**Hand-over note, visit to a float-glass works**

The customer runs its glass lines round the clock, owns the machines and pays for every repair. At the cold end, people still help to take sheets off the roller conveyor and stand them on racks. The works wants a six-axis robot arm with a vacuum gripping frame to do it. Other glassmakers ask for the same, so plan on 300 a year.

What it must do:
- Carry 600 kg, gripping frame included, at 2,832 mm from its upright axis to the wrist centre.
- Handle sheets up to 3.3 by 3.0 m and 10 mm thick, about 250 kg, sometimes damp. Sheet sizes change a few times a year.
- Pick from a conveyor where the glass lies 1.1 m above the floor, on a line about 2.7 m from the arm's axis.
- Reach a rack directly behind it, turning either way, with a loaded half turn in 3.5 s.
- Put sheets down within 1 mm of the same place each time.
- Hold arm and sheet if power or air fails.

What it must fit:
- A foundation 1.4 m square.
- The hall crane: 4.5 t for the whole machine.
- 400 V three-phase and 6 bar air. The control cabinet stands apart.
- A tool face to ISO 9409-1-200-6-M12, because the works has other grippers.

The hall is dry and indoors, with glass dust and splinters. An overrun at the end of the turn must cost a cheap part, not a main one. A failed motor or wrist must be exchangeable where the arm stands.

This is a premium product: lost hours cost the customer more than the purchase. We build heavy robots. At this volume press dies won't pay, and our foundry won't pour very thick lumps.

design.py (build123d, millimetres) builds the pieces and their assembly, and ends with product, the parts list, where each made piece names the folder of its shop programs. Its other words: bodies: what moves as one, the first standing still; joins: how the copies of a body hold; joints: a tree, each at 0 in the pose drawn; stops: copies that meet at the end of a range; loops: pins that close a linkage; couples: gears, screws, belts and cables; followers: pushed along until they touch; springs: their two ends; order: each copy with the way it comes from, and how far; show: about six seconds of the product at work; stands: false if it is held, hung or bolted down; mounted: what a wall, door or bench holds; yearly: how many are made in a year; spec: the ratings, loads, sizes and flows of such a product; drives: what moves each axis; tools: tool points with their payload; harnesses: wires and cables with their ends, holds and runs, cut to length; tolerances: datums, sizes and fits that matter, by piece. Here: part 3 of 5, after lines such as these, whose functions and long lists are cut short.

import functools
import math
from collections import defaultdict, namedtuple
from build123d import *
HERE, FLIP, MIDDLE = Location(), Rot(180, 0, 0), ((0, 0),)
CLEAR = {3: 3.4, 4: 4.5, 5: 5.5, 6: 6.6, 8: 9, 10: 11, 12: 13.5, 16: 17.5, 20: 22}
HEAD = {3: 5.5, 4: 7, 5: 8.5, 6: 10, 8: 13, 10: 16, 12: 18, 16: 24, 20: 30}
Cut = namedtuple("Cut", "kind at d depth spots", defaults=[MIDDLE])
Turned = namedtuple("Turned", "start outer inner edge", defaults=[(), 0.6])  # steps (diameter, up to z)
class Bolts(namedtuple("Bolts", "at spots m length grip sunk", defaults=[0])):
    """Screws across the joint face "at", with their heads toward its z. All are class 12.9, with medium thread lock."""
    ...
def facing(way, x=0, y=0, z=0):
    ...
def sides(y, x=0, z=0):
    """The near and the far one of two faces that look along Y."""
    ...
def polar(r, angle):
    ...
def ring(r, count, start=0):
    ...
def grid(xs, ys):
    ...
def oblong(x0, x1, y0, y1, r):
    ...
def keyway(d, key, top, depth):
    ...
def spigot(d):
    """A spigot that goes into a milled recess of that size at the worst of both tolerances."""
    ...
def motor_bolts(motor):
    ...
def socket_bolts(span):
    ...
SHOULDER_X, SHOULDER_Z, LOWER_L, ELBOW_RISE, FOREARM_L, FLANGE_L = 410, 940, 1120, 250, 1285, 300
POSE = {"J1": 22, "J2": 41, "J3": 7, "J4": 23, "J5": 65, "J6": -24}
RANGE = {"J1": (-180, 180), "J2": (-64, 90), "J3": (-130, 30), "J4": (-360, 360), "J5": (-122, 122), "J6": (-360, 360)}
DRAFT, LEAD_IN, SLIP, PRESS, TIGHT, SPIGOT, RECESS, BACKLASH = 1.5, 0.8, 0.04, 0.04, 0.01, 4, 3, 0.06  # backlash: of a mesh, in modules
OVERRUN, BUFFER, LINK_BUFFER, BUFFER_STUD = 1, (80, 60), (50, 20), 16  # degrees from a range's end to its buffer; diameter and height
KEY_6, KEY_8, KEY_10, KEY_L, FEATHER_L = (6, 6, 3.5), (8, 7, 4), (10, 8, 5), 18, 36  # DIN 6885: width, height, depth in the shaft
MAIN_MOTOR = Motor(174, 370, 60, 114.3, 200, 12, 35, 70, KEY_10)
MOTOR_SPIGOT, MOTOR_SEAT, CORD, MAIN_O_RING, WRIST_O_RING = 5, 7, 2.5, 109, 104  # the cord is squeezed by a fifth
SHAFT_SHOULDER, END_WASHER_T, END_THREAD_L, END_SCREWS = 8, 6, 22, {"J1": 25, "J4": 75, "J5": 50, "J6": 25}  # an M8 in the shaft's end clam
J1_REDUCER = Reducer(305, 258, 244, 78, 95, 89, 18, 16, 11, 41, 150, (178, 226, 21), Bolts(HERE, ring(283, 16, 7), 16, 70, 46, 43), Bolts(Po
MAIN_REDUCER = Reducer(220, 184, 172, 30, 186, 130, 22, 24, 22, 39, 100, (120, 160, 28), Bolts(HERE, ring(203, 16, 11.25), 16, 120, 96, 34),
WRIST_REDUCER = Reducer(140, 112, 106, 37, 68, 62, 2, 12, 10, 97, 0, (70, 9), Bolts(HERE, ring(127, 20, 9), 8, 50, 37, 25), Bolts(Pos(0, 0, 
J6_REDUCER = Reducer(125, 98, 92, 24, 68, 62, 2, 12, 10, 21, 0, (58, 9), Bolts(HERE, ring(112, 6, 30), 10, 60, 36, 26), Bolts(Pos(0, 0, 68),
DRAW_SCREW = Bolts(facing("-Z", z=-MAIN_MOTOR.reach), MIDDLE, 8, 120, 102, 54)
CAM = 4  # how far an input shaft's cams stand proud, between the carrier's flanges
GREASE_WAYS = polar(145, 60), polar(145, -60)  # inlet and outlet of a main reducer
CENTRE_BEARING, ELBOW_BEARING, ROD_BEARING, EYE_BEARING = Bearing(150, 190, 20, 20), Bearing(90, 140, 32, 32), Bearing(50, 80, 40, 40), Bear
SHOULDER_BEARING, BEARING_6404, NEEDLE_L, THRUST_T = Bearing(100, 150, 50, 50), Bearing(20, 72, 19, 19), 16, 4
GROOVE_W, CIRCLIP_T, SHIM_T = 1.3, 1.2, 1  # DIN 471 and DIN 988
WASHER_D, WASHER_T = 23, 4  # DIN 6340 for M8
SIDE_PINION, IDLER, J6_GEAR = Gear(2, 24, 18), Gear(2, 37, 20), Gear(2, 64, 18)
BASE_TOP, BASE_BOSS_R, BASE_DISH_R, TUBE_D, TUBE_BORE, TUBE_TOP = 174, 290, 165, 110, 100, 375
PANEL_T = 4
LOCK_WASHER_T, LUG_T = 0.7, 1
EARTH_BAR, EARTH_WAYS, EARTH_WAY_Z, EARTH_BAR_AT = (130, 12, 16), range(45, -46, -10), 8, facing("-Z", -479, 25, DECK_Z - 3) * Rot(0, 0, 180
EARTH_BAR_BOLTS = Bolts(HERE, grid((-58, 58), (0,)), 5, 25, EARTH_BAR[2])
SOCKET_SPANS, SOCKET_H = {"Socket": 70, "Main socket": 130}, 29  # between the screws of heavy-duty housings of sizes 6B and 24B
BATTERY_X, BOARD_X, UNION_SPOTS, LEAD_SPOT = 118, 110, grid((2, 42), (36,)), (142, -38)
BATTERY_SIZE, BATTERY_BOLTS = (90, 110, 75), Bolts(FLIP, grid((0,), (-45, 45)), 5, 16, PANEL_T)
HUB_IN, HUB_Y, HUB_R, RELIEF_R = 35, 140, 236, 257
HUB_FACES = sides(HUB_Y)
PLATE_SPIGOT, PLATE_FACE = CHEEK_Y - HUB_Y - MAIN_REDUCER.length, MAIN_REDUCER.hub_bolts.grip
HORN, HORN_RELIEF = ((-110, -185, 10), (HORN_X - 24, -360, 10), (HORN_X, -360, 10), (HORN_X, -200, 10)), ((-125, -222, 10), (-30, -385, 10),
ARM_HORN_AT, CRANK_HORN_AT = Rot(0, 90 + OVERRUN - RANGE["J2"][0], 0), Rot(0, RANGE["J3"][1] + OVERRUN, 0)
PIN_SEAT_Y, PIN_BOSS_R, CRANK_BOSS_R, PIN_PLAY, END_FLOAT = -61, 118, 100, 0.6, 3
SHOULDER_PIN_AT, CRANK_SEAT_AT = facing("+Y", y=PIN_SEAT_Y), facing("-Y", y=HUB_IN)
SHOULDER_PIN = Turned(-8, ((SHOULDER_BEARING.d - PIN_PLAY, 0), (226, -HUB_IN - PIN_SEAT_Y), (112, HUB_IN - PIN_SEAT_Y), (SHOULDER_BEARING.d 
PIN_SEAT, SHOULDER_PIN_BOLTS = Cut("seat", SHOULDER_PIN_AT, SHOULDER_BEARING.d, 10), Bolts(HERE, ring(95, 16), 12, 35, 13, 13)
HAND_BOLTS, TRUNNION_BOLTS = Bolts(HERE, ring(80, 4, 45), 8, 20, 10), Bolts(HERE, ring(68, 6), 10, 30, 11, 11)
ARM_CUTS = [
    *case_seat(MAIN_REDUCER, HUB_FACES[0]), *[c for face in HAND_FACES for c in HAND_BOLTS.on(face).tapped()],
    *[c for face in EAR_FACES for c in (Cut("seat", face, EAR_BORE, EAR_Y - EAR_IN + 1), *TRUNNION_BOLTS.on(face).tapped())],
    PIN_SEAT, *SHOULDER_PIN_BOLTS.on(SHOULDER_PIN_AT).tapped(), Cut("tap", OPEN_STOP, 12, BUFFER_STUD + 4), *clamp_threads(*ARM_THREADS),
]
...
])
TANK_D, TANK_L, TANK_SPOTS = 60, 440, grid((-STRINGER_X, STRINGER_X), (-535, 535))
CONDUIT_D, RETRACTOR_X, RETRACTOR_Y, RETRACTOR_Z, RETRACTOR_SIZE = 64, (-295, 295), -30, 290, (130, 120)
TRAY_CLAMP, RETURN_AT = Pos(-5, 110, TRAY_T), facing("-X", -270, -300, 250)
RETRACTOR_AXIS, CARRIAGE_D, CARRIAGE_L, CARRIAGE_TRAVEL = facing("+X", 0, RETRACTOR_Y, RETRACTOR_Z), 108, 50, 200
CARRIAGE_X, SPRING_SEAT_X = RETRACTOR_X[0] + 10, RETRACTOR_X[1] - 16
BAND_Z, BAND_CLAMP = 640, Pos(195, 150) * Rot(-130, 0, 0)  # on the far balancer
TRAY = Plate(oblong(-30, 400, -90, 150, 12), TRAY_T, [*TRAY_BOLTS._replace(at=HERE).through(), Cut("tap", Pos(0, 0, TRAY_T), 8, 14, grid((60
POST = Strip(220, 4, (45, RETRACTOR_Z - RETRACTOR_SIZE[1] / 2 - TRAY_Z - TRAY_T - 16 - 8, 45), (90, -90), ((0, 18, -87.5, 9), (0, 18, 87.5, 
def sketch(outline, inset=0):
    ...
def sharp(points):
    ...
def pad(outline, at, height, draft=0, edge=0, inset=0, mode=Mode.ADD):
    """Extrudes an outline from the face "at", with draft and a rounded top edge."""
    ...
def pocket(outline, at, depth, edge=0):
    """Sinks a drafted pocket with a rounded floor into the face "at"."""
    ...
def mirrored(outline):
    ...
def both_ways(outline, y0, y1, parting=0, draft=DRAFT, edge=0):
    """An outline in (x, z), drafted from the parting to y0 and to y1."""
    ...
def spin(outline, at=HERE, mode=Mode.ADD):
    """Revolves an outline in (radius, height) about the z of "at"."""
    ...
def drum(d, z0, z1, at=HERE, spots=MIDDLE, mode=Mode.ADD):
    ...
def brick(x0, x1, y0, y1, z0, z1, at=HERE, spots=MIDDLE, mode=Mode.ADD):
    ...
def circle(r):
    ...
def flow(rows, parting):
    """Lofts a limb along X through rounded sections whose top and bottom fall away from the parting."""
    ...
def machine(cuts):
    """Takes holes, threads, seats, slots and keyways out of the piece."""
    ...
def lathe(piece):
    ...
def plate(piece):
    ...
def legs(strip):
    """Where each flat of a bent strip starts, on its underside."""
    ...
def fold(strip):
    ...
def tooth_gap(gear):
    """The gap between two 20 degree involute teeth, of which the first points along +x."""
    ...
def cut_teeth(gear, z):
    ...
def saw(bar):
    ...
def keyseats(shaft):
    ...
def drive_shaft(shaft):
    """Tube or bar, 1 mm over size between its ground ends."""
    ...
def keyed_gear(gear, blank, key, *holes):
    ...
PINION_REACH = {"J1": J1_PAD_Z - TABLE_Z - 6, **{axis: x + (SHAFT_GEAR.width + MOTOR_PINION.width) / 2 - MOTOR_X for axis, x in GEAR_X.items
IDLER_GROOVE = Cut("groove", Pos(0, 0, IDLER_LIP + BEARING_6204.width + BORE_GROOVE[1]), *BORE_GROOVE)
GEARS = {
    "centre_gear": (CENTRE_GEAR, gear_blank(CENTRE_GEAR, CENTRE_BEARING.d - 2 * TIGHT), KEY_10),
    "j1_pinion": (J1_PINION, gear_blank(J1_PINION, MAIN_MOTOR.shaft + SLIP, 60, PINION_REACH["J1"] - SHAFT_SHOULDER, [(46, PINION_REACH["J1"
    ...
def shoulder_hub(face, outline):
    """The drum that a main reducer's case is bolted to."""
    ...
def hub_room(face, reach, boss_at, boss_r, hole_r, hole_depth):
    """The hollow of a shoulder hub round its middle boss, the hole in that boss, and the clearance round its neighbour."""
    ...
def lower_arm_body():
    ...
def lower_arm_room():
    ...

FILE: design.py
def make_lower_arm():
    with BuildPart() as part:
        add(lower_arm_body())
        add(lower_arm_room(), mode=Mode.SUBTRACT)
        machine(ARM_CUTS)
    return part.part


def make_hand_cover():
    with BuildPart() as part:
        plate(HAND_COVER)
    return part.part


def pin_bosses():
    for face in PIN_FACES:
        pad(circle(52), face * Pos(0, 0, -25), 25, DRAFT)


@functools.cache
def crank_body():
    with BuildPart() as part:
        flow(CRANK_ROWS, HUB_IN)
        brick(WEIGHT_X - 1, 0, -FLARE_Y, FLARE_Y, -300, 300, mode=Mode.INTERSECT)
        shoulder_hub(HUB_FACES[1], circle(HUB_R))
        pad(mirrored(HORN), CRANK_HORN_AT * facing("+Y", y=HUB_IN), 55, DRAFT)
        for face, turn in zip(sides(270), (mirrored, tuple)):
            pad(turn(CRANK_POCKET), face * FLIP, 194, DRAFT, 8, inset=-4, mode=Mode.SUBTRACT)
        pocket(mirrored(NECK_POCKET), facing("+Y", y=120), 52, 8)
        pin_bosses()
    return part.part


@functools.cache
def crank_room():
    with BuildPart() as part:
        hub_room(HUB_FACES[1], 165, CRANK_SEAT_AT, CRANK_BOSS_R, SHOULDER_BEARING.outside / 2 - 5, SHOULDER_BEARING.width + 15)
        both_ways(CRANK_SLOT, -SLOT_Y, SLOT_Y, HUB_IN)
    return part.part


def make_crank():
    with BuildPart() as part:
        add(crank_body())
        add(crank_room(), mode=Mode.SUBTRACT)
        machine(CRANK_HOLES + CRANK_CUTS)
    return part.part


def make_weight_slab():
    with BuildPart() as part:
        plate(WEIGHT_SLAB)  # the counterweight is too thick to cast, and is stacked from slabs
    return part.part


def make_middle_slab():
    with BuildPart() as part:
        plate(MIDDLE_SLAB)
    return part.part


def make_side_slab():
    with BuildPart() as part:
        plate(SIDE_SLAB)
    return part.part


@functools.cache
def link_rod_body():
    with BuildPart() as part:
        for side, turn, s in ((HERE, tuple, 1), (FLIP, mirrored, -1)):
            pad(turn(ROD_OUTLINE), side, ROD_HALF, DRAFT, 7)
            for x in (0, LOWER_L):
                pad(circle(ROD_EYE_R), side * Pos(x, 0), ROD_EYE_W / 2, DRAFT)
            for x, y, angle in ROD_POCKETS:
                pocket(oblong(-62, 62, -40, 40, 32), side * Pos(x, s * y, ROD_HALF) * Rot(0, 0, s * angle), ROD_HALF - ROD_WEB, 7)
    return part.part


def make_link_rod():
    with BuildPart() as part:
        add(link_rod_body())
        machine([ROD_HOLES, *ROD_CUTS])
    return part.part


def cap_thread(pin):
    return CAP_BOLT.on(Pos(0, 0, pin.outer[-1][1])).tapped()


def make_rod_pin():
    with BuildPart() as part:
        lathe(ROD_PIN)
        machine(cap_thread(ROD_PIN) + ROD_PIN_BOLTS.through())
    return part.part


def make_rod_sleeve():
    with BuildPart() as part:
        lathe(ROD_SLEEVE)
        machine(CAP_BOLT.on(Pos(0, 0, SLEEVE_FLOOR)).through())
    return part.part


def make_rod_spacer():
    with BuildPart() as part:
        lathe(ROD_SPACER)
    return part.part


def make_shoulder_pin():
    with BuildPart() as part:
        lathe(SHOULDER_PIN)
        machine(SHOULDER_PIN_BOLTS.through())
    return part.part


def make_trunnion_shim():
    with BuildPart() as part:
        plate(TRUNNION_SHIM)
    return part.part


def make_trunnion():
    with BuildPart() as part:
        lathe(TRUNNION)
        machine(TRUNNION_BOLTS.through())
    return part.part


def make_cone_sleeve():
    with BuildPart() as part:
        lathe(CONE_SLEEVE)
    return part.part


ANCHOR_THREADS, ELBOW_THREADS = (cap_thread(pin) + CAP_BOLT.on(facing("-Z", z=pin.start)).tapped() for pin in (ANCHOR_PIN, ELBOW_SHAFT))


def make_elbow_shaft():
    with BuildPart() as part:
        lathe(ELBOW_SHAFT)
        for side in (HERE, FLIP):
            spin(oblong(RELIEF[0] / 2, NUT_M, THREAD_YS[0], THREAD_YS[0] + RELIEF[1], 0), side, Mode.SUBTRACT)
        machine(ELBOW_THREADS)
    return part.part


def make_anchor_pin():
    with BuildPart() as part:
        lathe(ANCHOR_PIN)
        machine(ANCHOR_THREADS)
    return part.part


def make_pivot_cap():
    with BuildPart() as part:
        lathe(PIVOT_CAP)
    return part.part


# ---------------------------------------------------------------- balancers
def make_balancer_tube():
    with BuildPart() as part:
        drum(CAN_D, LUG_L + HEAD_T, CAN_END)
        spin(sharp(((0, LUG_L), (CAN_BORE / 2, LUG_L), (CAN_BORE / 2, CAN_END - LEAD_IN), (CAN_BORE / 2 + LEAD_IN, CAN_END), (0, CAN_END))), mode=Mode.SUBTRACT)
        machine(CAN_CUTS)
    return part.part


def make_balancer_head():
    with BuildPart() as part:
        lathe(CAN_HEAD)
    return part.part


def make_balancer_lug():
    with BuildPart() as part:
        plate(CAN_LUG)
    return part.part


def make_balancer_cover():
    with BuildPart() as part:
        lathe(CAN_COVER)
        machine(CAN_COVER_CUTS)
    return part.part


def make_rod_bush():
    with BuildPart() as part:
        lathe(ROD_BUSH)
    return part.part


def make_piston():
    with BuildPart() as part:
        lathe(PISTON)
        spin(oblong(GUIDE_D / 2, CAN_D / 2, GUIDE_Z, GUIDE_Z + GUIDE_W, 0), mode=Mode.SUBTRACT)
        machine([PISTON_VENTS])
    return part.part


def make_pull_rod():
    with BuildPart() as part:
        drum(PULL_ROD_D, 0, PULL_ROD_L)
        machine(PULL_ROD_CUTS + ROD_FLATS)
    return part.part


def make_rod_eye():
    with BuildPart() as part:
        plate(ROD_EYE)
    return part.part


def make_sleeve(bore, outside, length):
    with BuildPart() as part:
        drum(outside, 0, length)
        drum(bore, 0, length, mode=Mode.SUBTRACT)
    return part.part


def make_balancer_spring():
    return make_sleeve(SPRING_D - 2 * SPRING_WIRE, SPRING_D, SPRING_L)


def make_inner_spring():
    return make_sleeve(INNER_D - 2 * INNER_WIRE, INNER_D, SPRING_L - INNER_SEAT)


# ---------------------------------------------------------------- elbow and forearm
def lobes(out, r):
    return tuple((*polar(out, angle), r) for angle in MOTOR_ANGLES.values())


def gearbox(rows):
    """Lofts the three-lobed gear case from the motors' face to the round of the forearm."""
    loft([facing("+X", x, 0, ELBOW_RISE) * sketch(lobes(out, r)) for x, out, r in rows])


@functools.cache
def elbow_housing_body():
    with BuildPart() as part:
        gearbox(GEARBOX_ROWS)
        pad(lobes(*GEARBOX_ROWS[0][1:]), facing("+X", MOTOR_X + 2, 0, ELBOW_RISE), 20, inset=-7)
        for plug in SIDE_PLUGS:
            pad(circle(15), plug.at * Pos(0, 0, -30), 30, 2 * DRAFT)
        spin(((0, -60, 0), (112, -60, 0), (JOINT_R - 8, -30, 8), (JOINT_R, -6, 0), (JOINT_R - 6, 0, 0), (0, 0, 0)), Pos(0, 0, ELBOW_RISE) * JOINT_AT)
        both_ways(KEEL, -KEEL_Y, KEEL_Y, edge=10)
        both_ways(circle(ELBOW_HUB_R), -ELBOW_HUB_Y, ELBOW_HUB_Y)
        pin_bosses()
        pad(oblong(-18, 18, -66, 66, 12), ELBOW_PANEL_AT * Pos(0, 0, -12), 12, DRAFT)
    return part.part


@functools.cache
def elbow_housing_room():
    with BuildPart() as part:
        gearbox(GEARBOX_ROOM)
        spin(sharp(((0, -60), (JOINT_BORE / 2 - 4, -60), (JOINT_BORE / 2 - 4, 50), (0, 54))), Pos(0, 0, ELBOW_RISE) * JOINT_AT)
        both_ways(KEEL_ROOM, 20 - KEEL_Y, KEEL_Y - 20, edge=12)
        both_ways(KEEL_SLOT, -SLOT_Y, SLOT_Y)
        both_ways(circle(ELBOW_BEARING.outside / 2 - 4), -ELBOW_HUB_Y - 35, ELBOW_HUB_Y + 35)
    return part.part

def make_elbow_housing():
    with BuildPart() as part:
        add(elbow_housing_body())
        add(elbow_housing_room(), mode=Mode.SUBTRACT)
        machine(KEEL_HOLES + ELBOW_CUTS)
    return part.part


def make_bearing_cap():
    with BuildPart() as part:
        lathe(BEARING_CAP)
        machine(BACK_CAP_BOLTS.through())
    return part.part


def make_gear_spacer():
    with BuildPart() as part:
        lathe(GEAR_SPACER)
    return part.part


ELBOW_SOCKETS = [legs(ELBOW_PANEL)[2] * Pos(*spot, ELBOW_PANEL.t) * Rot(0, 0, turn) for spot, turn in zip(ELBOW_SOCKET_SPOTS, (0, 180))]
ELBOW_PANEL_CUTS = [Cut("tap", face, 4, ELBOW_PANEL.t + 2, socket_bolts(SOCKET_SPANS["Socket"]).spots) for face in ELBOW_SOCKETS]


def make_elbow_panel():
    with BuildPart() as part:
        fold(ELBOW_PANEL)
        machine(ELBOW_PANEL_CUTS)
    return part.part


@functools.cache
def forearm_body():
    with BuildPart() as part:
        spin(FOREARM, facing("+X"))
        for x in TRAY_XS:
            pad(oblong(-22, 22, -52, 52, 16), Pos(x, 0, TRAY_Z - 32), 32, 2 * DRAFT)
        for x in LUG_XS:
            pad(circle(20), Pos(x, 0, TRAY_Z - 20), 20, 8)
        for plug in GREASE_PLUGS:
            drum(28, -22, 0, plug.at)
    return part.part


@functools.cache
def forearm_room():
    with BuildPart() as part:
        spin(FOREARM_ROOM, facing("+X"))
        spin(oblong(J4_SEAL[1] / 2 - 5, WRIST_REDUCER.r, *WALL_X, 0), facing("+X"), Mode.SUBTRACT)
    return part.part


def make_forearm():
    with BuildPart() as part:
        add(forearm_body())
        add(forearm_room(), mode=Mode.SUBTRACT)
        machine(FOREARM_CUTS)
    return part.part


def make_j4_shaft():
    with BuildPart() as part:
        drive_shaft(J4_SHAFT)
    return part.part


def make_j5_shaft():
    with BuildPart() as part:
        drive_shaft(J5_SHAFT)
    return part.part


def make_j6_shaft():
    with BuildPart() as part:
        drive_shaft(J6_SHAFT)
    return part.part


def make_j5_stub():
    with BuildPart() as part:
        drive_shaft(STUBS["J5"])
    return part.part


def make_j6_stub():
    with BuildPart() as part:
        drive_shaft(STUBS["J6"])
    return part.part


def coupling(axis):
    sleeve = COUPLINGS[axis]
    bore, finish = sleeve.inner[-1]
    with BuildPart() as part:
        lathe(sleeve)
        machine([keyway(bore, STUBS[axis].key, finish, finish - sleeve.start)])
    return part.part


def make_j5_coupling():
    return coupling("J5")


def make_j6_coupling():
    return coupling("J6")


def make_j4_gear():
    return keyed_gear(*GEARS["j4_gear"])


def make_j5_gear():
    return keyed_gear(*GEARS["j5_gear"])


def make_j6_gear():
    return keyed_gear(*GEARS["j6_gear"])


def make_j4_pinion():
    return keyed_gear(*GEARS["j4_pinion"])


def make_j5_pinion():
    return keyed_gear(*GEARS["j5_pinion"])


def make_j6_pinion():
    return keyed_gear(*GEARS["j6_pinion"])


# ---------------------------------------------------------------- wrist
@functools.cache
def wrist_body_body():
    with BuildPart() as part:
        spin(NECK, facing("+X"))
        drum(2 * WRIST_REDUCER.r + 6, 0, 30, J5_AT, mode=Mode.SUBTRACT)
        pad(circle(WRIST_REDUCER.r + 1), facing("-Y"), J5_Y, DRAFT)
        spin(((0, 0, 0), (WRIST_REDUCER.r + 1, 0, 0), (BARREL_R + 22, 32, -20), (BARREL_R, BARREL_Y, 0), (0, BARREL_Y, 0)), facing("+Y"))
        pocket(circle(64), DOME_AT, BARREL_Y - WEB_Y[1], 8)
    return part.part


@functools.cache
def wrist_body_room():
    with BuildPart() as part:
        spin(sharp(((0, NECK_X - 53), (NECK_CORE_R, NECK_X - 50), (NECK_CORE_R, -40), (0, -40))), facing("+X"))
        both_ways(circle(BEVEL_ROOM_R), -J5_Y - 40, J5_Y, edge=8)
    return part.part


def make_wrist_body():
    with BuildPart() as part:
        add(wrist_body_body())
        add(wrist_body_room(), mode=Mode.SUBTRACT)
        machine(WRIST_CUTS)
    return part.part


def make_bearing_sleeve():
    with BuildPart() as part:
        lathe(BEARING_SLEEVE)
    return part.part


def make_wrist_dome():
    with BuildPart() as part:
        lathe(WRIST_DOME)
        machine(DOME_CUTS)
    return part.part


def make_bearing_spacer():
    with BuildPart() as part:
        lathe(BEARING_SPACER)
    return part.part


def spacer(name):
    """A ring between two neighbours on the side shaft; its length sets the bevels' mesh."""
    start, finish = SIDE_SPACERS[name]
    return Turned(start, ((26, finish),), ((20.2, finish),), 0.3)


def make_bevel_spacer():
    with BuildPart() as part:
        lathe(spacer("Bevel spacer"))
    return part.part


def make_side_spacer():
    with BuildPart() as part:
        lathe(spacer("Side spacer"))
    return part.part


@functools.cache
def tilt_drum_body():
    with BuildPart() as part:
        pad(DRUM, facing("-Y", y=-DRUM_IN), DRUM_Y - DRUM_IN, DRAFT)
        split(bisect_by=Plane(facing("-X", DRUM_X)))
        pad(circle(DRUM_ROOM_R), COVER_AT * FLIP, DRUM_Y - DRUM_IN - RECESS - 13, DRAFT, 6, mode=Mode.SUBTRACT)
        pad(SIDE_BOSS, facing("-Y", y=-DRUM_IN - RECESS - 12), 62, DRAFT, 5)
        pocket(circle(DRUM_DISH_R), DRUM_HOLES.at, RECESS + 0.5)
    return part.part


def make_tilt_drum():
    with BuildPart() as part:
        add(tilt_drum_body())
        machine(DRUM_CUTS)
    return part.part


def make_wrist_cover():
    with BuildPart() as part:
        lathe(WRIST_COVER)
        machine(COVER_CUTS)
    return part.part


@functools.cache
def gear_case_body():
    with BuildPart() as part:
        pad(mirrored(CASE_OUTLINE), facing("-Z", z=CASE_T), CASE_T, DRAFT, 12)
    return part.part


def make_gear_case():
    with BuildPart() as part:
        add(gear_case_body())
        machine(CASE_CUTS)
    return part.part


def make_case_lid():
    with BuildPart() as part:
        plate(CASE_LID)
    return part.part


def make_cross_shaft():
    with BuildPart() as part:
        drive_shaft(CROSS_SHAFT)
    return part.part


SIDE_KEYSEAT = Cut("slot", Pos(10, 0, 34) * Rot(0, 90, 0), (KEY_L, KEY_6[0], KEY_6[0] / 2), KEY_6[2])


def make_side_shaft():
    with BuildPart() as part:
        lathe(SIDE_SHAFT)
        cut_teeth(SIDE_PINION, SIDE_SHAFT.outer[1][1])
        machine([SIDE_KEYSEAT])
    return part.part


def make_idler():
    return keyed_gear(*GEARS["idler"], IDLER_GROOVE)


def make_idler_pin():
    with BuildPart() as part:
        lathe(IDLER_PIN)
        machine(IDLER_BOLT.tapped())
    return part.part


def make_idler_spacer():
    with BuildPart() as part:
        lathe(IDLER_SPACER)
    return part.part


def make_idler_washer():
    with BuildPart() as part:
        lathe(IDLER_WASHER)
    return part.part


def make_j6_input_gear():
    return keyed_gear(*GEARS["j6_input_gear"])


def make_tool_flange():
    with BuildPart() as part:
        lathe(TOOL_FLANGE)
        machine(FLANGE_CUTS)
    return part.part


# ---------------------------------------------------------------- vacuum frame and dress pack
def make_adapter():
    with BuildPart() as part:
        plate(ADAPTER)
    return part.part


def make_strap():
    with BuildPart() as part:
        Box(*STRAP)
        machine([STRAP_HOLES])
    return part.part


def make_deck():
    with BuildPart() as part:
        plate(DECK)
    return part.part


def sawn(bar):
    with BuildPart() as part:
        saw(bar)
    return part.part


def make_main_beam():
    return sawn(MAIN_BEAM)


def make_cross_beam():
    return sawn(CROSS_BEAM)


def make_inner_rail():
    return sawn(INNER_RAIL)


def make_outer_rail():
    return sawn(OUTER_RAIL)


def make_stringer():
    return sawn(STRINGER)


def make_end_bar():
    return sawn(END_BAR)


def make_long_duct():
    return sawn(LONG_DUCT)


def make_cross_duct():
    return sawn(CROSS_DUCT)


def make_short_duct():
    return sawn(SHORT_DUCT)


def make_rail_duct():
    return sawn(ARM_DUCT)


def make_stub_duct():
    return sawn(STUB_DUCT)


def make_long_duct_lid():
    return sawn(lid_bar(LONG_DUCT))


def make_cross_duct_lid():
    return sawn(lid_bar(CROSS_DUCT))


def make_short_duct_lid():
    return sawn(lid_bar(SHORT_DUCT))


def make_rail_duct_lid():
    return sawn(lid_bar(ARM_DUCT))


def make_stub_duct_lid():
    return sawn(lid_bar(STUB_DUCT))


def make_cup_holder():
    with BuildPart() as part:
        pad(sharp(HOLDER_SECTION), facing("+X", -HOLDER_W / 2), HOLDER_W)
        machine(HOLDER_CUTS)
    return part.part


def make_stem_bush():
    with BuildPart() as part:
        lathe(STEM_BUSH)
    return part.part


def make_cup_spring():
    outside, wire, length = CUP_SPRING
    return make_sleeve(outside - 2 * wire, outside, length)


def stay_places():
    """Where each straight of the stay starts; it runs along z and bends toward x."""
    places = [HERE]
    for length, angle in zip(STAY_LEGS, STAY_BENDS):
        places.append(places[-1] * Pos(STAY_R, 0, length) * Rot(0, angle, 0) * Pos(-STAY_R, 0, 0))
    return places


def make_stay():
    with BuildPart() as part:
        for place, length in zip(stay_places(), STAY_LEGS):
            drum(STAY_D, 0, length, place)
        for place, length, angle in zip(stay_places(), STAY_LEGS, STAY_BENDS):
            add(place * Pos(0, 0, length) * Solid.revolve(sketch(circle(STAY_D / 2)), angle, Axis((STAY_R, 0, 0), (0, 1, 0))))
    return part.part


def make_dress_tray():
    with BuildPart() as part:
        plate(TRAY)
    return part.part


def make_dress_post():
    with BuildPart() as part:
        fold(POST)
    return part.part


# ---------------------------------------------------------------- bought: standard parts
def make_screw(m, length):
    with BuildPart() as part:
        spin(sharp(((0, -length), (m / 2 - 0.6, -length), (m / 2, 0.6 - length), (m / 2, 0), (HEAD[m] / 2, 0), (HEAD[m] / 2, 0.9 * m), (0.44 * HEAD[m], m), (0, m))))
        pad(sharp(ring(0.32 * HEAD[m], 6)), Pos(0, 0, 0.45 * m), m, mode=Mode.SUBTRACT)
    return part.part


def make_guide_band():
    with BuildPart() as part:
        add(make_sleeve(GUIDE_D, CAN_BORE - 0.1, GUIDE_W - 0.2))
        split(bisect_by=Plane.YZ.offset(2))
    return part.part


def make_nut(m, flats, height):
    with BuildPart() as part:
        pad(sharp(ring(flats / math.sqrt(3), 6)), HERE, height)
        drum(m, 0, height, mode=Mode.SUBTRACT)
    return part.part


def make_lock_nut():
    with BuildPart() as part:
        lathe(Turned(0, ((NUT_D, NUT_T),), ((NUT_M, NUT_T),), 1))
        for turn in range(0, 360, 90):
            brick(NUT_D / 2 - 3.5, NUT_D, -4, 4, 0, NUT_T, Rot(0, 0, turn), mode=Mode.SUBTRACT)
    return part.part


def make_pin(d, z0, z1, edge):
    with BuildPart() as part:
        lathe(Turned(z0, ((d, z1),), (), edge))
    return part.part


def make_slot_nut():
    with BuildPart() as part:
        pad(sharp(((-9.5, -4), (-9.5, -6.3), (-5.8, -10), (5.8, -10), (9.5, -6.3), (9.5, -4), (3.9, -4), (3.9, -3), (-3.9, -3), (-3.9, -4))), facing("+X", -11), 22)
        drum(8, -10, 0, mode=Mode.SUBTRACT)
    return part.part


def make_key(key, length=KEY_L):
    width, height, depth = key
    with BuildPart() as part:
        pad((((width - length) / 2, 0, width / 2), ((length - width) / 2, 0, width / 2)), Pos(0, 0, -depth), height)
    return part.part


def make_bearing_ring(bearing, inner):
    """One ring of a rolling bearing; the rolling elements count to the outer ring."""
    d, outside, width, inner_width = bearing
    race = d + 0.32 * (outside - d)
    z0, z1 = ((width - inner_width) / 2, (width + inner_width) / 2) if inner else (0, width)
    with BuildPart() as part:
        lathe(Turned(z0, ((race if inner else outside, z1),), ((d if inner else race + 0.1, z1),), 0.5))
        play = 0.05 * inner
        spin(oblong(race / 2 - 1.5 - play, race / 2 + 1, 0.3 * width - play, 0.7 * width + play, 0), mode=Mode.SUBTRACT if inner else Mode.ADD)
    return part.part


def make_o_ring(bore):
    with BuildPart() as part:
        Torus((bore + CORD) / 2, CORD / 2)
    return part.part


def make_shaft_seal(d, outside, width):
    """DIN 3760. Its jacket is drawn 0.3 over the bore, and its lip 1.5 under the shaft."""
    r, jacket = d / 2, (outside + 0.3) / 2
    with BuildPart() as part:
        spin(sharp(((r + 2, 0), (jacket, 0), (jacket, width), (r + 0.5, width), (r + 2, 2 * width / 3), (r - 0.75, width / 4))))
    return part.part


def make_bore_circlip():
    """DIN 472, 47 x 1.75."""
    d, t = BORE_GROOVE[0], BORE_GROOVE[1] - 0.1
    with BuildPart() as part:
        drum(d, 0, t)
        drum(d - 8, 0, t, mode=Mode.SUBTRACT)
        drum(6, 0, t, spots=grid((19,), (-7, 7)))
        brick(0, d, -4.5, 4.5, 0, t, mode=Mode.SUBTRACT)
    return part.part


def make_nipple():
    """DIN 71412 A, M8."""
    with BuildPart() as part:
        drum(8, -5.5, 0)
        pad(sharp(ring(5.2, 6)), HERE, 3)
        spin(((0, 3, 0), (3, 3, 0), (2.4, 5.5, 0), (1.8, 8, 1.45), (0, 9.5, 0)))
    return part.part


def make_breather():
    """Hexagon plug with a sintered disc in its head."""
    with BuildPart() as part:
        drum(BREATHER.m, -8, 0)
        pad(sharp(ring(9.8, 6)), HERE, 6)
        drum(13, 5, 6, mode=Mode.SUBTRACT)
        drum(7, -8, 3, mode=Mode.SUBTRACT)
        drum(1.5, 3, 5, spots=MIDDLE + ring(2.5, 6), mode=Mode.SUBTRACT)  # the disc's pores
    return part.part


def make_angle():
    leg, wall = ANGLE
    half = BEAM[1] / 2 - 2
    with BuildPart() as part:
        pad(sharp(((0, 0), (leg, 0), (leg, wall), (wall, wall), (wall, leg), (0, leg))), Pos(0, 0, -half), 2 * half)
        for z in (-half, -wall / 2, half - wall):
            pad(sharp(((wall, wall), (leg, wall), (wall, leg))), Pos(0, 0, z), wall)
        machine([c for bolts in ANGLE_BOLTS for c in bolts.through()])
    return part.part


def make_circlip():
    """DIN 471, 20 x 1.2."""
    with BuildPart() as part:
        drum(24.2, 0, CIRCLIP_T)
        drum(5, 0, CIRCLIP_T, spots=grid((11.5,), (-3.6, 3.6)))
        drum(CROSS_SHAFT.d + TIGHT - 1, 0, CIRCLIP_T, mode=Mode.SUBTRACT)
        brick(0, 15, -1, 1, 0, CIRCLIP_T, mode=Mode.SUBTRACT)
    return part.part


def make_thrust_bearing():
    """Needle cage and its two washers, as one ring."""
    with BuildPart() as part:
        lathe(Turned(0.05, ((35, THRUST_T),), ((20.1, THRUST_T),), 0.2))
    return part.part


def make_eye_bolt():
    """DIN 580 M20."""
    with BuildPart() as part:
        spin(sharp(((0, -30), (10, -30), (10, 0), (20, 0), (20, 6), (12, 14), (0, 14))))
        with Locations(facing("+Y", z=37)):
            Torus(28, 8)
    return part.part


def make_buffer(d, height):
    with BuildPart() as part:
        pad(circle(d / 2), HERE, height, 2, 4)
        drum(12, -BUFFER_STUD, 0)
    return part.part


def collar(bore, at):
    half = max(10, 0.35 * bore)
    drum(1.15 * bore + 8, -half, half, at)
    drum(bore, -half, half, at, mode=Mode.SUBTRACT)


def make_band_clamp():
    """A strap round the balancer, with a conduit clamp on its arm."""
    x, y, _ = BAND_CLAMP.position
    with BuildPart() as part:
        drum(CAN_D + 6, -20, 20)
        brick(0, x - CONDUIT_D / 2 - 2, y - 12, y + 12, -10, 10)
        collar(CONDUIT_D, BAND_CLAMP)
        drum(CAN_D, -20, 20, mode=Mode.SUBTRACT)
    return part.part


def make_grommet():
    """Snaps into a trunking's wall, and takes the end of a conduit."""
    r, wall = PORT_D / 2, RAIL_DUCT[2]
    with BuildPart() as part:
        spin(sharp(((r - 2, -wall - 3), (r, -wall - 3), (r + 1, -wall), (r, -wall), (r, 0), (SPUR_D / 2 + 4, 0), (SPUR_D / 2 + 3, GROMMET_L), (SPUR_D / 2, GROMMET_L), (SPUR_D / 2, 3), (r - 2, 3))))
    return part.part


def make_snap_bush(d):
    """Lines a hole in a trunking's wall."""
    r, wall = d / 2, RAIL_DUCT.wall
    with BuildPart() as part:
        spin(sharp(((r - BUSH_WALL, -wall - 3), (r - 0.5, -wall - 3), (r + 0.5, -wall), (r, -wall), (r, 0), (r + 1.5, 0), (r + 1.5, 1.5), (r - BUSH_WALL, 1.5))))
    return part.part


def make_union():
    with BuildPart() as part:
        pad(sharp(ring(13, 6)), HERE, 8)
        drum(20, 8, 26)
        drum(16, -24, 0)
        drum(6, -24, 26, mode=Mode.SUBTRACT)
    return part.part


def make_clamp(bore, stem, m=8, stud=10):
    """A lined pipe clamp on a stem along z, with a stud (or a tapped boss, if stud < 0); the cable runs along x."""
    with BuildPart() as part:
        collar(bore, facing("+X", z=stem))
        drum(m + 10, 0, stem - bore / 2 - 1)
        drum(m, min(-stud, 0), max(-stud, 0), mode=Mode.ADD if stud > 0 else Mode.SUBTRACT)
    return part.part


# ---------------------------------------------------------------- bought: servo motors; the flange is z = 0 and the shaft points to -z
def octagon(side):
    a, b = side / 2, 0.21 * side
    return tuple((x * 0.95, y * 0.95, 0.025 * side) for x, y in ((a, -b), (a, b), (b, a), (-b, a), (-a, b), (-a, -b), (-b, -a), (b, -a)))


def motor_sockets(motor):
    """Mouths of the power and the encoder socket, both on the motor's +x side."""
    return facing("+X", motor.side / 2 + 22, 0, motor.length - 62), facing("+X", motor.side / 2 + 22, 0, motor.length - 20)


def make_motor_frame(motor):
    half, bolts = motor.side / 2, motor_bolts(motor)
    with BuildPart() as part:
        pad(oblong(-half, half, -half, half, 10), HERE, bolts.grip)
        pad(octagon(motor.side), Pos(0, 0, bolts.grip), motor.length - bolts.grip, inset=2)
        pad(octagon(motor.side), Pos(0, 0, motor.length - 90), 90)
        drum(motor.pilot - SLIP, -MOTOR_SPIGOT, 0)
        for mouth, d in zip(motor_sockets(motor), (round(0.23 * motor.side), 22)):
            drum(d, -24, 0, mouth)
        spin(sharp(((0, -MOTOR_SPIGOT), (motor.shaft / 2 + 5.05, -MOTOR_SPIGOT), (motor.shaft / 2 + 5.05, 30), (half - 10, 30), (half - 10, motor.length - 14), (motor.shaft / 2 + 0.05, motor.length - 14), (motor.shaft / 2 + 0.05, motor.length), (0, motor.length))), mode=Mode.SUBTRACT)
        machine(bolts.through())
    return part.part


def make_motor_stator(motor):
    r = motor.side / 2 - 10
    with BuildPart() as part:
        spin(sharp(((0.62 * r, 60), (0.7 * r, 38), (0.92 * r, 38), (r, 60), (r, motor.length - 100), (0.92 * r, motor.length - 78), (0.7 * r, motor.length - 78), (0.62 * r, motor.length - 100))))
    return part.part


def make_motor_rotor(motor):
    width, height, depth = motor.key
    with BuildPart() as part:
        lathe(Turned(-motor.reach, ((motor.shaft, -SHAFT_SHOULDER), (motor.shaft + 10, 60), (0.62 * (motor.side - 20) - 2, motor.length - 100), (motor.shaft, motor.length), (10, motor.length + 16))))
        brick(motor.shaft / 2 - depth, motor.shaft / 2 + height - depth, -width / 2, width / 2, 3 - motor.reach, -14)
        machine([Cut("tap", facing("-Z", z=-motor.reach), 8, END_THREAD_L)])
    return part.part


def make_motor_brake(motor):
    with BuildPart() as part:
        lathe(Turned(motor.length - 68, ((motor.side - 44, motor.length - 52), (motor.side - 20, motor.length - 14)), ((motor.shaft + 0.6, motor.length - 14),)))
    return part.part


def make_motor_encoder(motor):
    with BuildPart() as part:
        lathe(Turned(motor.length, ((0.5 * motor.side, motor.length + 20),), ((motor.shaft + 2, motor.length + 2), (10.4, motor.length + 17))))
    return part.part


def make_motor_cap(motor):
    back = Pos(0, 0, motor.length)
    with BuildPart() as part:
        pad(octagon(motor.side), back, 0.5 * motor.cap, 2, 2)
        pad(oblong(-0.34 * motor.side, 0.34 * motor.side, -0.3 * motor.side, 0.3 * motor.side, 0.16 * motor.side), back, motor.cap, 4, 6)
        drum(0.5 * motor.side + 2, 0, motor.cap - 6, back, mode=Mode.SUBTRACT)
    return part.part


# ---------------------------------------------------------------- bought: cycloidal reducers; the case's face is z = 0 and the carrier's z = length
def levels(unit):
    """Where the discs' room starts and ends."""
    return unit.first + unit.band, unit.first + unit.band + 2 * unit.disc


def pin_radius(unit):
    return min(5, 1.2 * unit.ring / unit.lobes)


def posts(unit, z0, z1, play=0, mode=Mode.ADD):
    """What joins the carrier's two flanges through the discs: three posts, or eight pins."""
    if unit.crank:
        inner, outer, spread = unit.post
        outline = ((*polar(inner + 10, 5 - spread), 10), (*polar(outer - 10, 4 - spread), 10), (outer - 60, 0, 60), (*polar(outer - 10, spread - 4), 10), (*polar(inner + 10, spread - 5), 10))
        for angle in (0, 120, 240):
            pad(outline, Pos(0, 0, z0) * Rot(0, 0, angle), z1 - z0, inset=-play, mode=mode)
    else:
        drum(2 * (unit.post[1] + play), z0, z1, spots=ring(unit.post[0], 8), mode=mode)


def make_reducer_case(unit):
    (low, high), pilot = levels(unit), 2 * (unit.ring + SPIGOT)
    with BuildPart() as part:
        lathe(Turned(0.5 - SPIGOT, ((pilot - SLIP if unit is J6_REDUCER else spigot(pilot), 0), (2 * unit.r, unit.case)), ((2 * unit.ring, unit.case),)))
        drum(2 * pin_radius(unit), low, high, spots=ring(unit.ring, unit.lobes + 1, 2))
        if unit is MAIN_REDUCER:
            drum(2 * unit.ring + 2, 0.5 - SPIGOT, 1)
        machine(unit.case_bolts.through())
        if unit is WRIST_REDUCER:  # for lifting pins
            machine([Cut("drill", Rot(0, 0, turn) * facing("-X", -unit.r, 0, 42), 10, 10) for turn in (-18, 18)])
    return part.part


def make_reducer_carrier(unit):
    low, high = levels(unit)
    with BuildPart() as part:
        lathe(Turned(unit.first - 1.5, ((2 * unit.hub, unit.first - 0.1), (2 * (unit.ring - unit.band), low)), (), 0.3))
        lathe(Turned(high, ((2 * (unit.ring - unit.band), high + unit.band + 0.1), (2 * unit.hub - SLIP, unit.length))))
        if unit is MAIN_REDUCER:
            drum(12, 0, unit.length, spots=GREASE_WAYS, mode=Mode.SUBTRACT)
        else:  # its recess is milled, not ground
            spin(oblong(spigot(2 * unit.hub) / 2, unit.r, unit.length - RECESS - 1, unit.length, 0), mode=Mode.SUBTRACT)
        posts(unit, low, high)
        drum(2 * unit.bore, 0, unit.length, mode=Mode.SUBTRACT)
        if unit.crank:
            drum(40, 0, high + unit.band, spots=ring(unit.crank, 3, 60), mode=Mode.SUBTRACT)
        machine(unit.hub_bolts.tapped())
    return part.part


def make_reducer_disc(unit):
    rise = pin_radius(unit) / 2
    mean, count = unit.ring - 3 * rise - 0.3, 4 * unit.lobes
    with BuildPart() as part:
        pad(sharp(polar(mean + (rise if k % 4 < 2 else -rise), 360 * k / count) for k in range(count)), HERE, unit.disc - 1)  # lobes stand clear of the pins
        posts(unit, 0, unit.disc, 3, Mode.SUBTRACT)
        drum(2 * (unit.bore + CAM), 0, unit.disc, mode=Mode.SUBTRACT)
        if unit.crank:
            drum(56, 0, unit.disc, spots=ring(unit.crank, 3, 60), mode=Mode.SUBTRACT)
        if unit is MAIN_REDUCER:
            drum(16, 0, unit.disc, spots=GREASE_WAYS, mode=Mode.SUBTRACT)
    return part.part


def sun_radius(unit):
    return unit.bore - 3


def make_reducer_crank(unit):
    low, high = levels(unit)
    with BuildPart() as part:
        lathe(Turned(2, ((2 * (unit.crank - sun_radius(unit)) - 1, unit.first - 2), (40, low), (56, high), (40, high + unit.band))))
    return part.part


def make_reducer_bearing(unit):
    return make_sleeve(2 * (unit.ring - unit.band) + 0.1, 2 * unit.ring, unit.band)


def make_reducer_seal(unit):
    return make_sleeve(2 * unit.hub + 0.06, 2 * unit.ring, 10)

def make_j1_sun():
    d, (width, height, depth) = CENTRE_BEARING.d, KEY_10
    with BuildPart() as part:
        lathe(Turned(-63, ((d + 2 * TIGHT, -8), (d + 14, 0), (d, J1_REDUCER.first), (2 * J1_REDUCER.bore - 0.1, 34)), ((TUBE_D + 6, 34),)))
        brick(d / 2 - depth, d / 2 + height - depth, -width / 2, width / 2, -36, -10)
    return part.part


def make_main_input():
    flange = MAIN_REDUCER.length + PLATE_FACE
    top, depth = flange - SHAFT_SHOULDER, MAIN_MOTOR.reach - SHAFT_SHOULDER + 2
    with BuildPart() as part:
        lathe(Turned(2, ((2 * sun_radius(MAIN_REDUCER), top),)))  # the motor's shaft carries it, clear of the carrier
        machine([Cut("seat", Pos(0, 0, top), MAIN_MOTOR.shaft + 2 * TIGHT, depth), keyway(MAIN_MOTOR.shaft, KEY_10, top, depth)])
        machine(DRAW_SCREW.on(Pos(0, 0, flange)).through())
    return part.part


def cam_steps(unit):
    (low, high), journal = levels(unit), 2 * unit.bore - 0.1
    return (journal, low + 0.1), (journal + 2 * CAM, high - 0.1), (journal, 60)


def make_wrist_input():
    floor = J4_SHAFT.x1 - NOSE_X + 1
    with BuildPart() as part:
        lathe(Turned(1, cam_steps(WRIST_REDUCER), ((J4_SHAFT.d + SLIP, floor), (J4_SHAFT.bore + 3, 60))))
        machine([keyway(J4_SHAFT.d, KEY_8, floor, floor)])
    return part.part


def make_j6_input():
    width, height, depth = KEY_6
    with BuildPart() as part:
        lathe(Turned(-28, ((20, -10), (28, 2), *cam_steps(J6_REDUCER))))
        brick(10 - depth, 10 + height - depth, -width / 2, width / 2, -27, -11)
    return part.part


def make_bevel(gear, key, end=None, outside_key=False, turn=0):
    """A mitre gear with its apex at the origin. The middle of a gap lies at that turn from the key."""
    pitch, rise, toe, end = gear.module * gear.teeth / 2, gear.module / math.sqrt(2), gear.toe, end or gear.hub_end
    bore, hub, cone = gear.bore, gear.hub + (SLIP + PRESS) * outside_key, pitch * math.sqrt(2)
    back = gear._replace(teeth=gear.teeth * math.sqrt(2))  # the spur gear that the back cone unrolls to
    gap = Pos(-cone, 0, cone) * Rot(0, 0, -180 / back.teeth) * tooth_gap(back)
    cutter = Rot(0, 45, 0) * Solid.make_loft([scale(gap, by, about=(0, 0, 0)).face().outer_wire() for by in (0.55, 1.1)], True)
    with BuildPart() as part:
        spin(sharp(((bore / 2, toe), (toe, toe), *[(r + rise * r / pitch, r - rise * r / pitch) for r in (toe, pitch)], (pitch - 4, pitch + 4), (hub / 2, pitch + 4), (hub / 2, end), (bore / 2, end))))
        add([Rot(0, 0, turn + 360 * k / gear.teeth) * cutter for k in range(gear.teeth)], mode=Mode.SUBTRACT)
        if outside_key:
            brick(hub / 2 - key[2], hub / 2 + key[1] - key[2], -key[0] / 2, key[0] / 2, end - 2 - KEY_L, end - 2)
        else:
            machine([keyway(bore, key, end, end - toe)])
    return part.part


# ---------------------------------------------------------------- bought: electrics and pneumatics
def make_socket(span):
    """Heavy-duty bulkhead housing with its insert. The 24B has a lever at each end, the 6B one on its -x side."""
    half = span / 2
    with BuildPart() as part:
        pad(oblong(-21.5, 21.5, -half - 5, half + 5, 5), HERE, 4)
        pad(oblong(-21.5, 21.5, 5 - half, half - 5, 5), HERE, SOCKET_H, edge=3)
        if span == SOCKET_SPANS["Socket"]:
            brick(-34, -6, 2 - half, half - 2, 18, SOCKET_H)
            drum(10, 4, SOCKET_H, spots=socket_bolts(span).spots, mode=Mode.SUBTRACT)
        else:
            brick(-28.5, 28.5, -12, 12, 10, SOCKET_H, spots=grid((0,), (22 - half, half - 22)))
        brick(-16.5, 16.5, 10 - half, half - 10, -8, 0)
        machine(socket_bolts(span).through())
    return part.part


def make_earth_lug():
    """Ring terminal; its crimp barrel points to -x."""
    with BuildPart() as part:
        pad(((0, 0, 6), (-12, 0, 2.5)), HERE, LUG_T)
        drum(5.6, 9, 17, facing("-X", z=3))
        drum(6.4, 0, LUG_T, mode=Mode.SUBTRACT)
    return part.part


def make_earth_bar():
    """Each way has a bore for one wire, and a clamping screw over it."""
    length, width, height = EARTH_BAR
    with BuildPart() as part:
        brick(-length / 2, length / 2, -width / 2, width / 2, 0, height)
        drum(7, height, height + 3, spots=grid(EARTH_WAYS, (0,)))
        machine([Cut("drill", facing("-Y", y=-width / 2, z=EARTH_WAY_Z), 5.5, width - 2, grid(EARTH_WAYS, (0,))), *EARTH_BAR_BOLTS.through()])
    return part.part


def make_battery_box():
    w, h, t = BATTERY_SIZE
    with BuildPart() as part:
        pad(oblong(-w / 2, w / 2, -h / 2, h / 2, 8), HERE, t, edge=4)
        drum(16, t, t + 6, spots=grid((0,), (-40, 40)))
        add(Pos(LEAD_SPOT[0] - BATTERY_X, LEAD_SPOT[1]) * FLIP * make_sleeve(8, 11, PANEL_T + 2))  # takes the leads through the panel
        machine(BATTERY_BOLTS.tapped())
    return part.part


def make_cup_stem():
    """Hollow plunger with a stop collar on z = 0 and a push-in elbow over it."""
    tip = -HOLDER_H - CUP_SPRING[2]
    with BuildPart() as part:
        spin(sharp(((0, tip - 14), (6, tip - 14), (6, tip), (STEM_D / 2 - 0.03, tip), (STEM_D / 2 - 0.03, 0), (14, 0), (14, 12), (8, 12), (8, 34), (0, 34))))
        drum(14, 0, 22, facing("-X", z=25))
        drum(5, tip - 14, 27, mode=Mode.SUBTRACT)
        drum(4, 0, 22, facing("-X", z=25), mode=Mode.SUBTRACT)
    return part.part


def make_cup():
    r = CUP_D / 2
    with BuildPart() as part:
        spin(sharp(((6, 0), (6, -16), (3, -16), (3, 10 - CUP_H), (r - 20, 8 - CUP_H), (r - 3, -CUP_H), (r, -CUP_H), (r, 5 - CUP_H), (r - 12, 17 - CUP_H), (r - 18, 22 - CUP_H), (26, -28), (21, -20), (21, 0))))
    return part.part


def foot(half, width, t=6):
    """A unit's mounting plate with its two screw holes."""
    pad(oblong(-half - 12, half + 12, -width / 2, width / 2, 4), HERE, t)
    drum(CLEAR[8], 0, t, spots=ring(half, 2), mode=Mode.SUBTRACT)


def make_ejector_bank():
    spots, end = grid(EJECTOR_XS, (0,)), EJECTOR_XS[-1] + 12
    with BuildPart() as part:
        brick(-end, end, -60, 60, 0, 6)
        brick(-end, end, 14, 40, 6, 30)
        brick(-11, 11, -58, 58, 6, 48, spots=spots)
        drum(26, 48, 74, Pos(0, -32), spots)
        drum(14, 48, 60, Pos(0, 42), spots)
        drum(CLEAR[8], 0, 6, spots=ring(DECK_UNITS["Ejector bank"][0], 2), mode=Mode.SUBTRACT)
    return part.part


def make_valve_terminal():
    with BuildPart() as part:
        foot(DECK_UNITS["Valve terminal"][0], 110)
        pad(oblong(-155, 155, -55, 55, 4), Pos(0, 0, 6), 40)
        brick(-12, 12, -48, 48, 46, 82, spots=grid(range(-91, 92, 26), (0,)))
        brick(-20, 20, -52, 52, 46, 70, spots=grid((-130, 130), (0,)))
    return part.part


# Eight IO-Link ports, M12 A-coded; bus in and out, D-coded; supply in and out, L-coded
MODULE_PORTS = dict(zip((*[f"X{k}" for k in range(1, 9)], "bus out", "supply out", "bus in", "supply in"), grid(range(-80, 81, 32), (-22, 22))))


def make_fieldbus_module():
    with BuildPart() as part:
        foot(DECK_UNITS["Fieldbus module"][0], 90)
        pad(oblong(-96, 96, -45, 45, 6), Pos(0, 0, 6), 48, edge=4)
        drum(16, 54, 66, spots=MODULE_PORTS.values())
    return part.part


def make_air_regulator():
    with BuildPart() as part:
        foot(DECK_UNITS["Air regulator"][0], 60)
        pad(oblong(-62, 62, -30, 30, 6), Pos(0, 0, 6), 70, edge=4)
        drum(50, 76, 108, Pos(-30, 0))
        drum(40, 76, 125, Pos(32, 0))
    return part.part


def make_air_tank():
    r, half = TANK_D / 2, TANK_L / 2
    with BuildPart() as part:
        foot(half + 20, 40)
        spin(((0, -half, 0), (r - 16, 16 - half, 16), (r - 16, half - 16, 16), (0, half, 0)), facing("+X", z=r + 8))
        drum(TANK_D + 8, -10, 10, facing("+X", -150, 0, r + 8))
        drum(TANK_D + 8, -10, 10, facing("+X", 150, 0, r + 8))
    return part.part


def make_edge_sensor():
    """Optical sensor on its stand-off bracket."""
    with BuildPart() as part:
        foot(18, 40)
        brick(-6, 6, -20, 20, 6, SENSOR_H - 50)
        pad(oblong(-9, 9, -28, 28, 4), Pos(0, 0, SENSOR_H - 50), 50, edge=3)
    return part.part


POST_XS, POST_Y = (42, 212), 22.5
RETRACTOR_SPOTS = tuple((x + (legs(POST)[2] * Pos(along, 0)).position.X, POST_Y + across) for x in POST_XS for leg, along, across, _ in POST.holes if leg == 2)
RETRACTOR_BOLTS = Bolts(facing("-Z", z=RETRACTOR_Z - RETRACTOR_SIZE[1] / 2 - 8), tuple((x, -y) for x, y in RETRACTOR_SPOTS), 8, 12, 4)


def make_retractor():
    """Spring housing with flared mouths, on its sole plate, with an outrigger for the conduit's fixed end."""
    (x0, x1), (w, h), r = RETRACTOR_X, RETRACTOR_SIZE, CONDUIT_D / 2
    axis, section = RETRACTOR_AXIS, oblong(-w / 2, w / 2, -h / 2, h / 2, 42)
    with BuildPart() as part:
        pad(section, axis * Pos(0, 0, x0), x1 - x0, edge=10)
        for x in (x0 + 14, x1 - 34):
            pad(section, axis * Pos(0, 0, x), 20, inset=-3)
        drum(CONDUIT_D + 40, x0 - 40, x1 + 35, axis)
        brick(90, 320, RETRACTOR_Y - 30, 150, RETRACTOR_Z - h / 2 - 8, RETRACTOR_Z - h / 2 + 4)
        drum(20, 0, 230, facing("+Y", *RETURN_AT.position))
        collar(CONDUIT_D, RETURN_AT)
        spin(sharp(((0, x0 - 40), (r + 17, x0 - 40), (r + 10, x0), (r + 10, x1), (r + 17, x1 + 35), (0, x1 + 35))), axis, Mode.SUBTRACT)
        drum(CARRIAGE_D, CARRIAGE_X, CARRIAGE_X + CARRIAGE_L + CARRIAGE_TRAVEL, axis, mode=Mode.SUBTRACT)
        drum(CARRIAGE_D - 6, CARRIAGE_X, SPRING_SEAT_X, axis, mode=Mode.SUBTRACT)
        machine(RETRACTOR_BOLTS.tapped())
    return part.part


def make_retractor_carriage():
    """Grips the conduit. The wrist pulls it forward, and the spring takes it back."""
    return make_sleeve(CONDUIT_D, CARRIAGE_D - 0.3, CARRIAGE_L)


def make_retractor_spring():
    return make_sleeve(CARRIAGE_D - 18, CARRIAGE_D - 9, SPRING_SEAT_X - CARRIAGE_X - CARRIAGE_L)


def make_retractor_guide():
    """The tube and rod beside the housing that keep the conduit from falling off the forearm's far side."""
    z = RETRACTOR_Z - RETRACTOR_SIZE[1] / 2 + 4
    with BuildPart() as part:
        drum(46, -300, 540, facing("+X", 0, 130, z + 88))
        drum(18, -280, 540, facing("+X", 0, 130, z + 134))
        brick(-12, 12, 112, 148, z, z + 80, spots=grid((180, 250), (0,)))
        brick(-10, 10, 104, 156, z + 60, z + 148, spots=grid((-260, -20, 440, 535), (0,)))
    return part.part


# ---------------------------------------------------------------- putting it together
PLACES, BODIES, HOLDS = defaultdict(list), defaultdict(list), {}
JOINS, JOINTS, COUPLES, FOLLOWERS, LOOPS, STOPS, SPRINGS, DRIVES, ORDER = [], [], [], [], [], [], [], [], []
# Rated and peak N m and degrees a second. Rated: the motor's 53 or 18 N m, times the ratio, less a sixth, or the reducer's rating if that is lower.
# The 600 kg include the frame. With them at the wrist's limit of moment J3 holds 8.5 kN m as drawn, and 9.3 kN m in passing with the forearm dipped.
# The rod keeps that off J2, which holds 6.4 kN m at most beside the balancers' share.
DUTY = {"J1": (8300, 20800, 80), "J2": (8800, 22000, 80), "J3": (8800, 22000, 80), "J4": (3400, 6800, 100), "J5": (3400, 6800, 100), "J6": (1750, 3500, 160)}


def way(place, x=0, y=0, z=1):
    return [round(v, 6) for v in (place * Pos(x, y, z)).position - place.position]


def point(place, x=0, y=0, z=0):
    return [round(v, 3) for v in (place * Pos(x, y, z)).position]


def one(piece, body, place):
    PLACES[piece].append(place)
    BODIES[body].append(f"{piece}-{len(PLACES[piece])}")
    return BODIES[body][-1]


def put(steps, names, place, *moves):
    """A step of the order; the moves lead outward, in the frame of the place. A number is a move along its z."""
    moves = [m if isinstance(m, tuple) else (0, 0, m) for m in moves]
    steps.append({"put": list(names), **({"path": [way(place, *m) for m in moves]} if moves else {})})


def fit(steps, piece, body, place, *moves, **joins):
    name = one(piece, body, place)
    put(steps, [name], place, *moves)
    JOINS.extend([name, other, how] for how, other in joins.items())
    return name


def fit_all(steps, piece, body, places, *moves):
    names = [one(piece, body, place) for place in places]
    put(steps, names, places[0], *moves)
    return names


def fit_group(steps, name, group, place, *moves):
    steps.append({"group": name, "steps": group})
    put(steps, ["@" + name], place, *moves)


def screw(steps, body, frame, bolts, *moves):
    fit_all(steps, f"Screw M{bolts.m}x{bolts.length}", body, [frame * bolts.at * Pos(x, y, bolts.grip) for x, y in bolts.spots], bolts.length + bolts.sunk + 2, *moves)


def halves(spots, axis=0):
    """The spots on either side of the middle, each lot with its sign."""
    return [(s, lot) for s in (-1, 1) if (lot := tuple(spot for spot in spots if s * spot[axis] > 0))]


def screw_from_sides(steps, body, frame, bolts, axis=0, reach=150, rise=0):
    """Screws under an overhang come in from left and right."""
    for s, spots in halves(bolts.spots, axis):
        x, y = polar(reach * s, 90 * axis)
        screw(steps, body, frame, bolts._replace(spots=spots), (x, y, 0), *[(x, y, rise)] * bool(rise))


def hinge(body, on, place, **more):
    JOINTS.append({"name": body, "type": "hinge", "on": on, "moves": body, "at": point(place), "axis": way(place), **more})


def slide(body, on, place, travel, *stops):
    """A slide along the z of the place; stops are the pairs that meet at the ends of its travel."""
    JOINTS.append({"name": body, "type": "slide", "on": on, "moves": body, "at": point(place), "axis": way(place), "range": list(travel)})
    STOPS.extend({"joint": body, "at": at, "between": list(pair)} for at, pair in zip(travel, stops))


def main_axis(name, body, on, place, **more):
    hinge(body, on, place, name=name, range=[end - POSE[name] for end in RANGE[name]], **more)


def couple(follows, drive, ratio, *between, **more):
    COUPLES.append({"follows": follows, "drive": drive, "ratio": ratio, "between": list(between), **more})


def meshed(pinion, wheel, direction, wheel_turn=0):
    """How far a pinion is turned to mesh with a wheel, from whose centre it lies in that direction."""
    return direction + 180 + (180 + (direction - wheel_turn) * wheel.teeth) / pinion.teeth


def mitred(gear, a, b):
    """How far, in sum, the teeth of two mitre gears at these places are turned from their keys when they mesh."""
    return sum(math.degrees(math.atan2(y, x)) for x, y, _ in (way(a.inverse() * b), way(b.inverse() * a))) + 180 / gear.teeth


def bearing(steps, piece, place, inner_body, outer_body, travel, shaft=None, housing=None):
    rings = one(f"{piece} inner", inner_body, place), one(f"{piece} outer", outer_body, place)
    put(steps, rings, place, travel)
    JOINS.extend([ring_name, seat, "press"] for ring_name, seat in zip(rings, (shaft, housing)) if seat)
    return rings


def servo(steps, size, axis, body, place, rotor_place, *moves):
    names = [one(f"{size} motor {piece}", body, place) for piece in ("frame", "stator", "brake", "encoder", "cap")] + [one(f"{size} motor rotor", f"{axis} rotor", rotor_place)]
    put(steps, names, place, *moves)
    hinge(f"{axis} rotor", body, place)
    rated, peak, speed = DUTY[axis]
    DRIVES.append({"joint": axis, "by": [names[1], names[-1]], "rated": rated, "peak": peak, "speed": speed, "brake": True, **({"with": f"J{int(axis[1]) - 1}"} if axis > "J4" else {})})
    return names[-1]


def o_ring(size, body, motor_place):
    fit(ORDER, f"{size} O-ring", body, motor_place * Pos(0, 0, -(MOTOR_SPIGOT + MOTOR_SEAT) / 2), 420)


def reducer(steps, size, unit, place, case_body, hub_body, input_body, *moves, turn=0):
    """Gives input, case and carrier. Without an input body the input gear comes loose, to go on the motor."""
    low, high = levels(unit)
    names = [input_body and one(f"{size} reducer input", input_body, place * Rot(0, 0, turn)), one(f"{size} reducer case", case_body, place), one(f"{size} reducer carrier", hub_body, place)]
    names += [one(f"{size} reducer disc", hub_body, place * Pos(0, 0, z)) for z in (low, low + unit.disc + 1)]
    names += [one(f"{size} reducer bearing", case_body, place * Pos(0, 0, z)) for z in (unit.first - 0.05, high + 0.05)]
    names += [one(f"{size} reducer seal", case_body, place * Pos(0, 0, unit.case - 11))]
    names += [one(f"{size} reducer crankshaft", hub_body, place * Pos(x, y)) for x, y in ring(unit.crank, 3, 60) if unit.crank]
    put(steps, filter(None, names), place, *moves)
    return names[:3]


def pinion_on(steps, axis, rotor_place):
    """A keyed pinion slides onto its motor, and a screw in the shaft's end draws it against the shoulder."""
    body, place, bores = f"{axis} rotor", rotor_place * Pos(0, 0, -PINION_REACH[axis]), GEARS[f"{axis.lower()}_pinion"][1].inner
    name = fit(steps, f"{axis} pinion", body, place, -80)
    seat = place * facing("-Z", z=bores[0][1] if len(bores) > 1 else 0)
    fit(steps, "End washer", body, seat, 20)
    screw(steps, body, seat, Bolts(HERE, MIDDLE, 8, END_SCREWS[axis], END_WASHER_T))
    return name


def key_in(steps, shaft, end, body, place, *moves):
    return fit(steps, f"{'Feather key' if end and shaft.feather else 'Key'} {shaft.key[0]}", body, place * keyseats(shaft)[end].at, *(moves or [30]))


def screw_on_washers(steps, body, frame, bolts):
    fit_all(steps, "Washer", body, [frame * bolts.at * Pos(x, y, bolts.grip - WASHER_T) for x, y in bolts.spots], 20)
    screw(steps, body, frame, bolts)


def earth_point(steps, body, frame, bolts):
    fit(steps, "Earth lock washer", body, frame * bolts.at, 200)
    fit(steps, "Earth lug", body, frame * bolts.at * Pos(0, 0, LOCK_WASHER_T), 200)
    screw(steps, body, frame, bolts, 200)


def capped(body, end):
    fit(ORDER, "Pivot cap", body, end, 40)
    screw(ORDER, body, end, CAP_BOLT)


def hold(name, by, place):
    HOLDS[name] = {"by": by, "at": point(place), "along": way(place)}


def clamp(name, body, place, bore, stem, *moves, steps=ORDER):
    """Screws a cable clamp in; its cable runs along the x of the place."""
    hold(name, fit(steps, f"Clamp {bore}x{stem:g}", body, place, 14, *moves), place * facing("+X", z=stem))
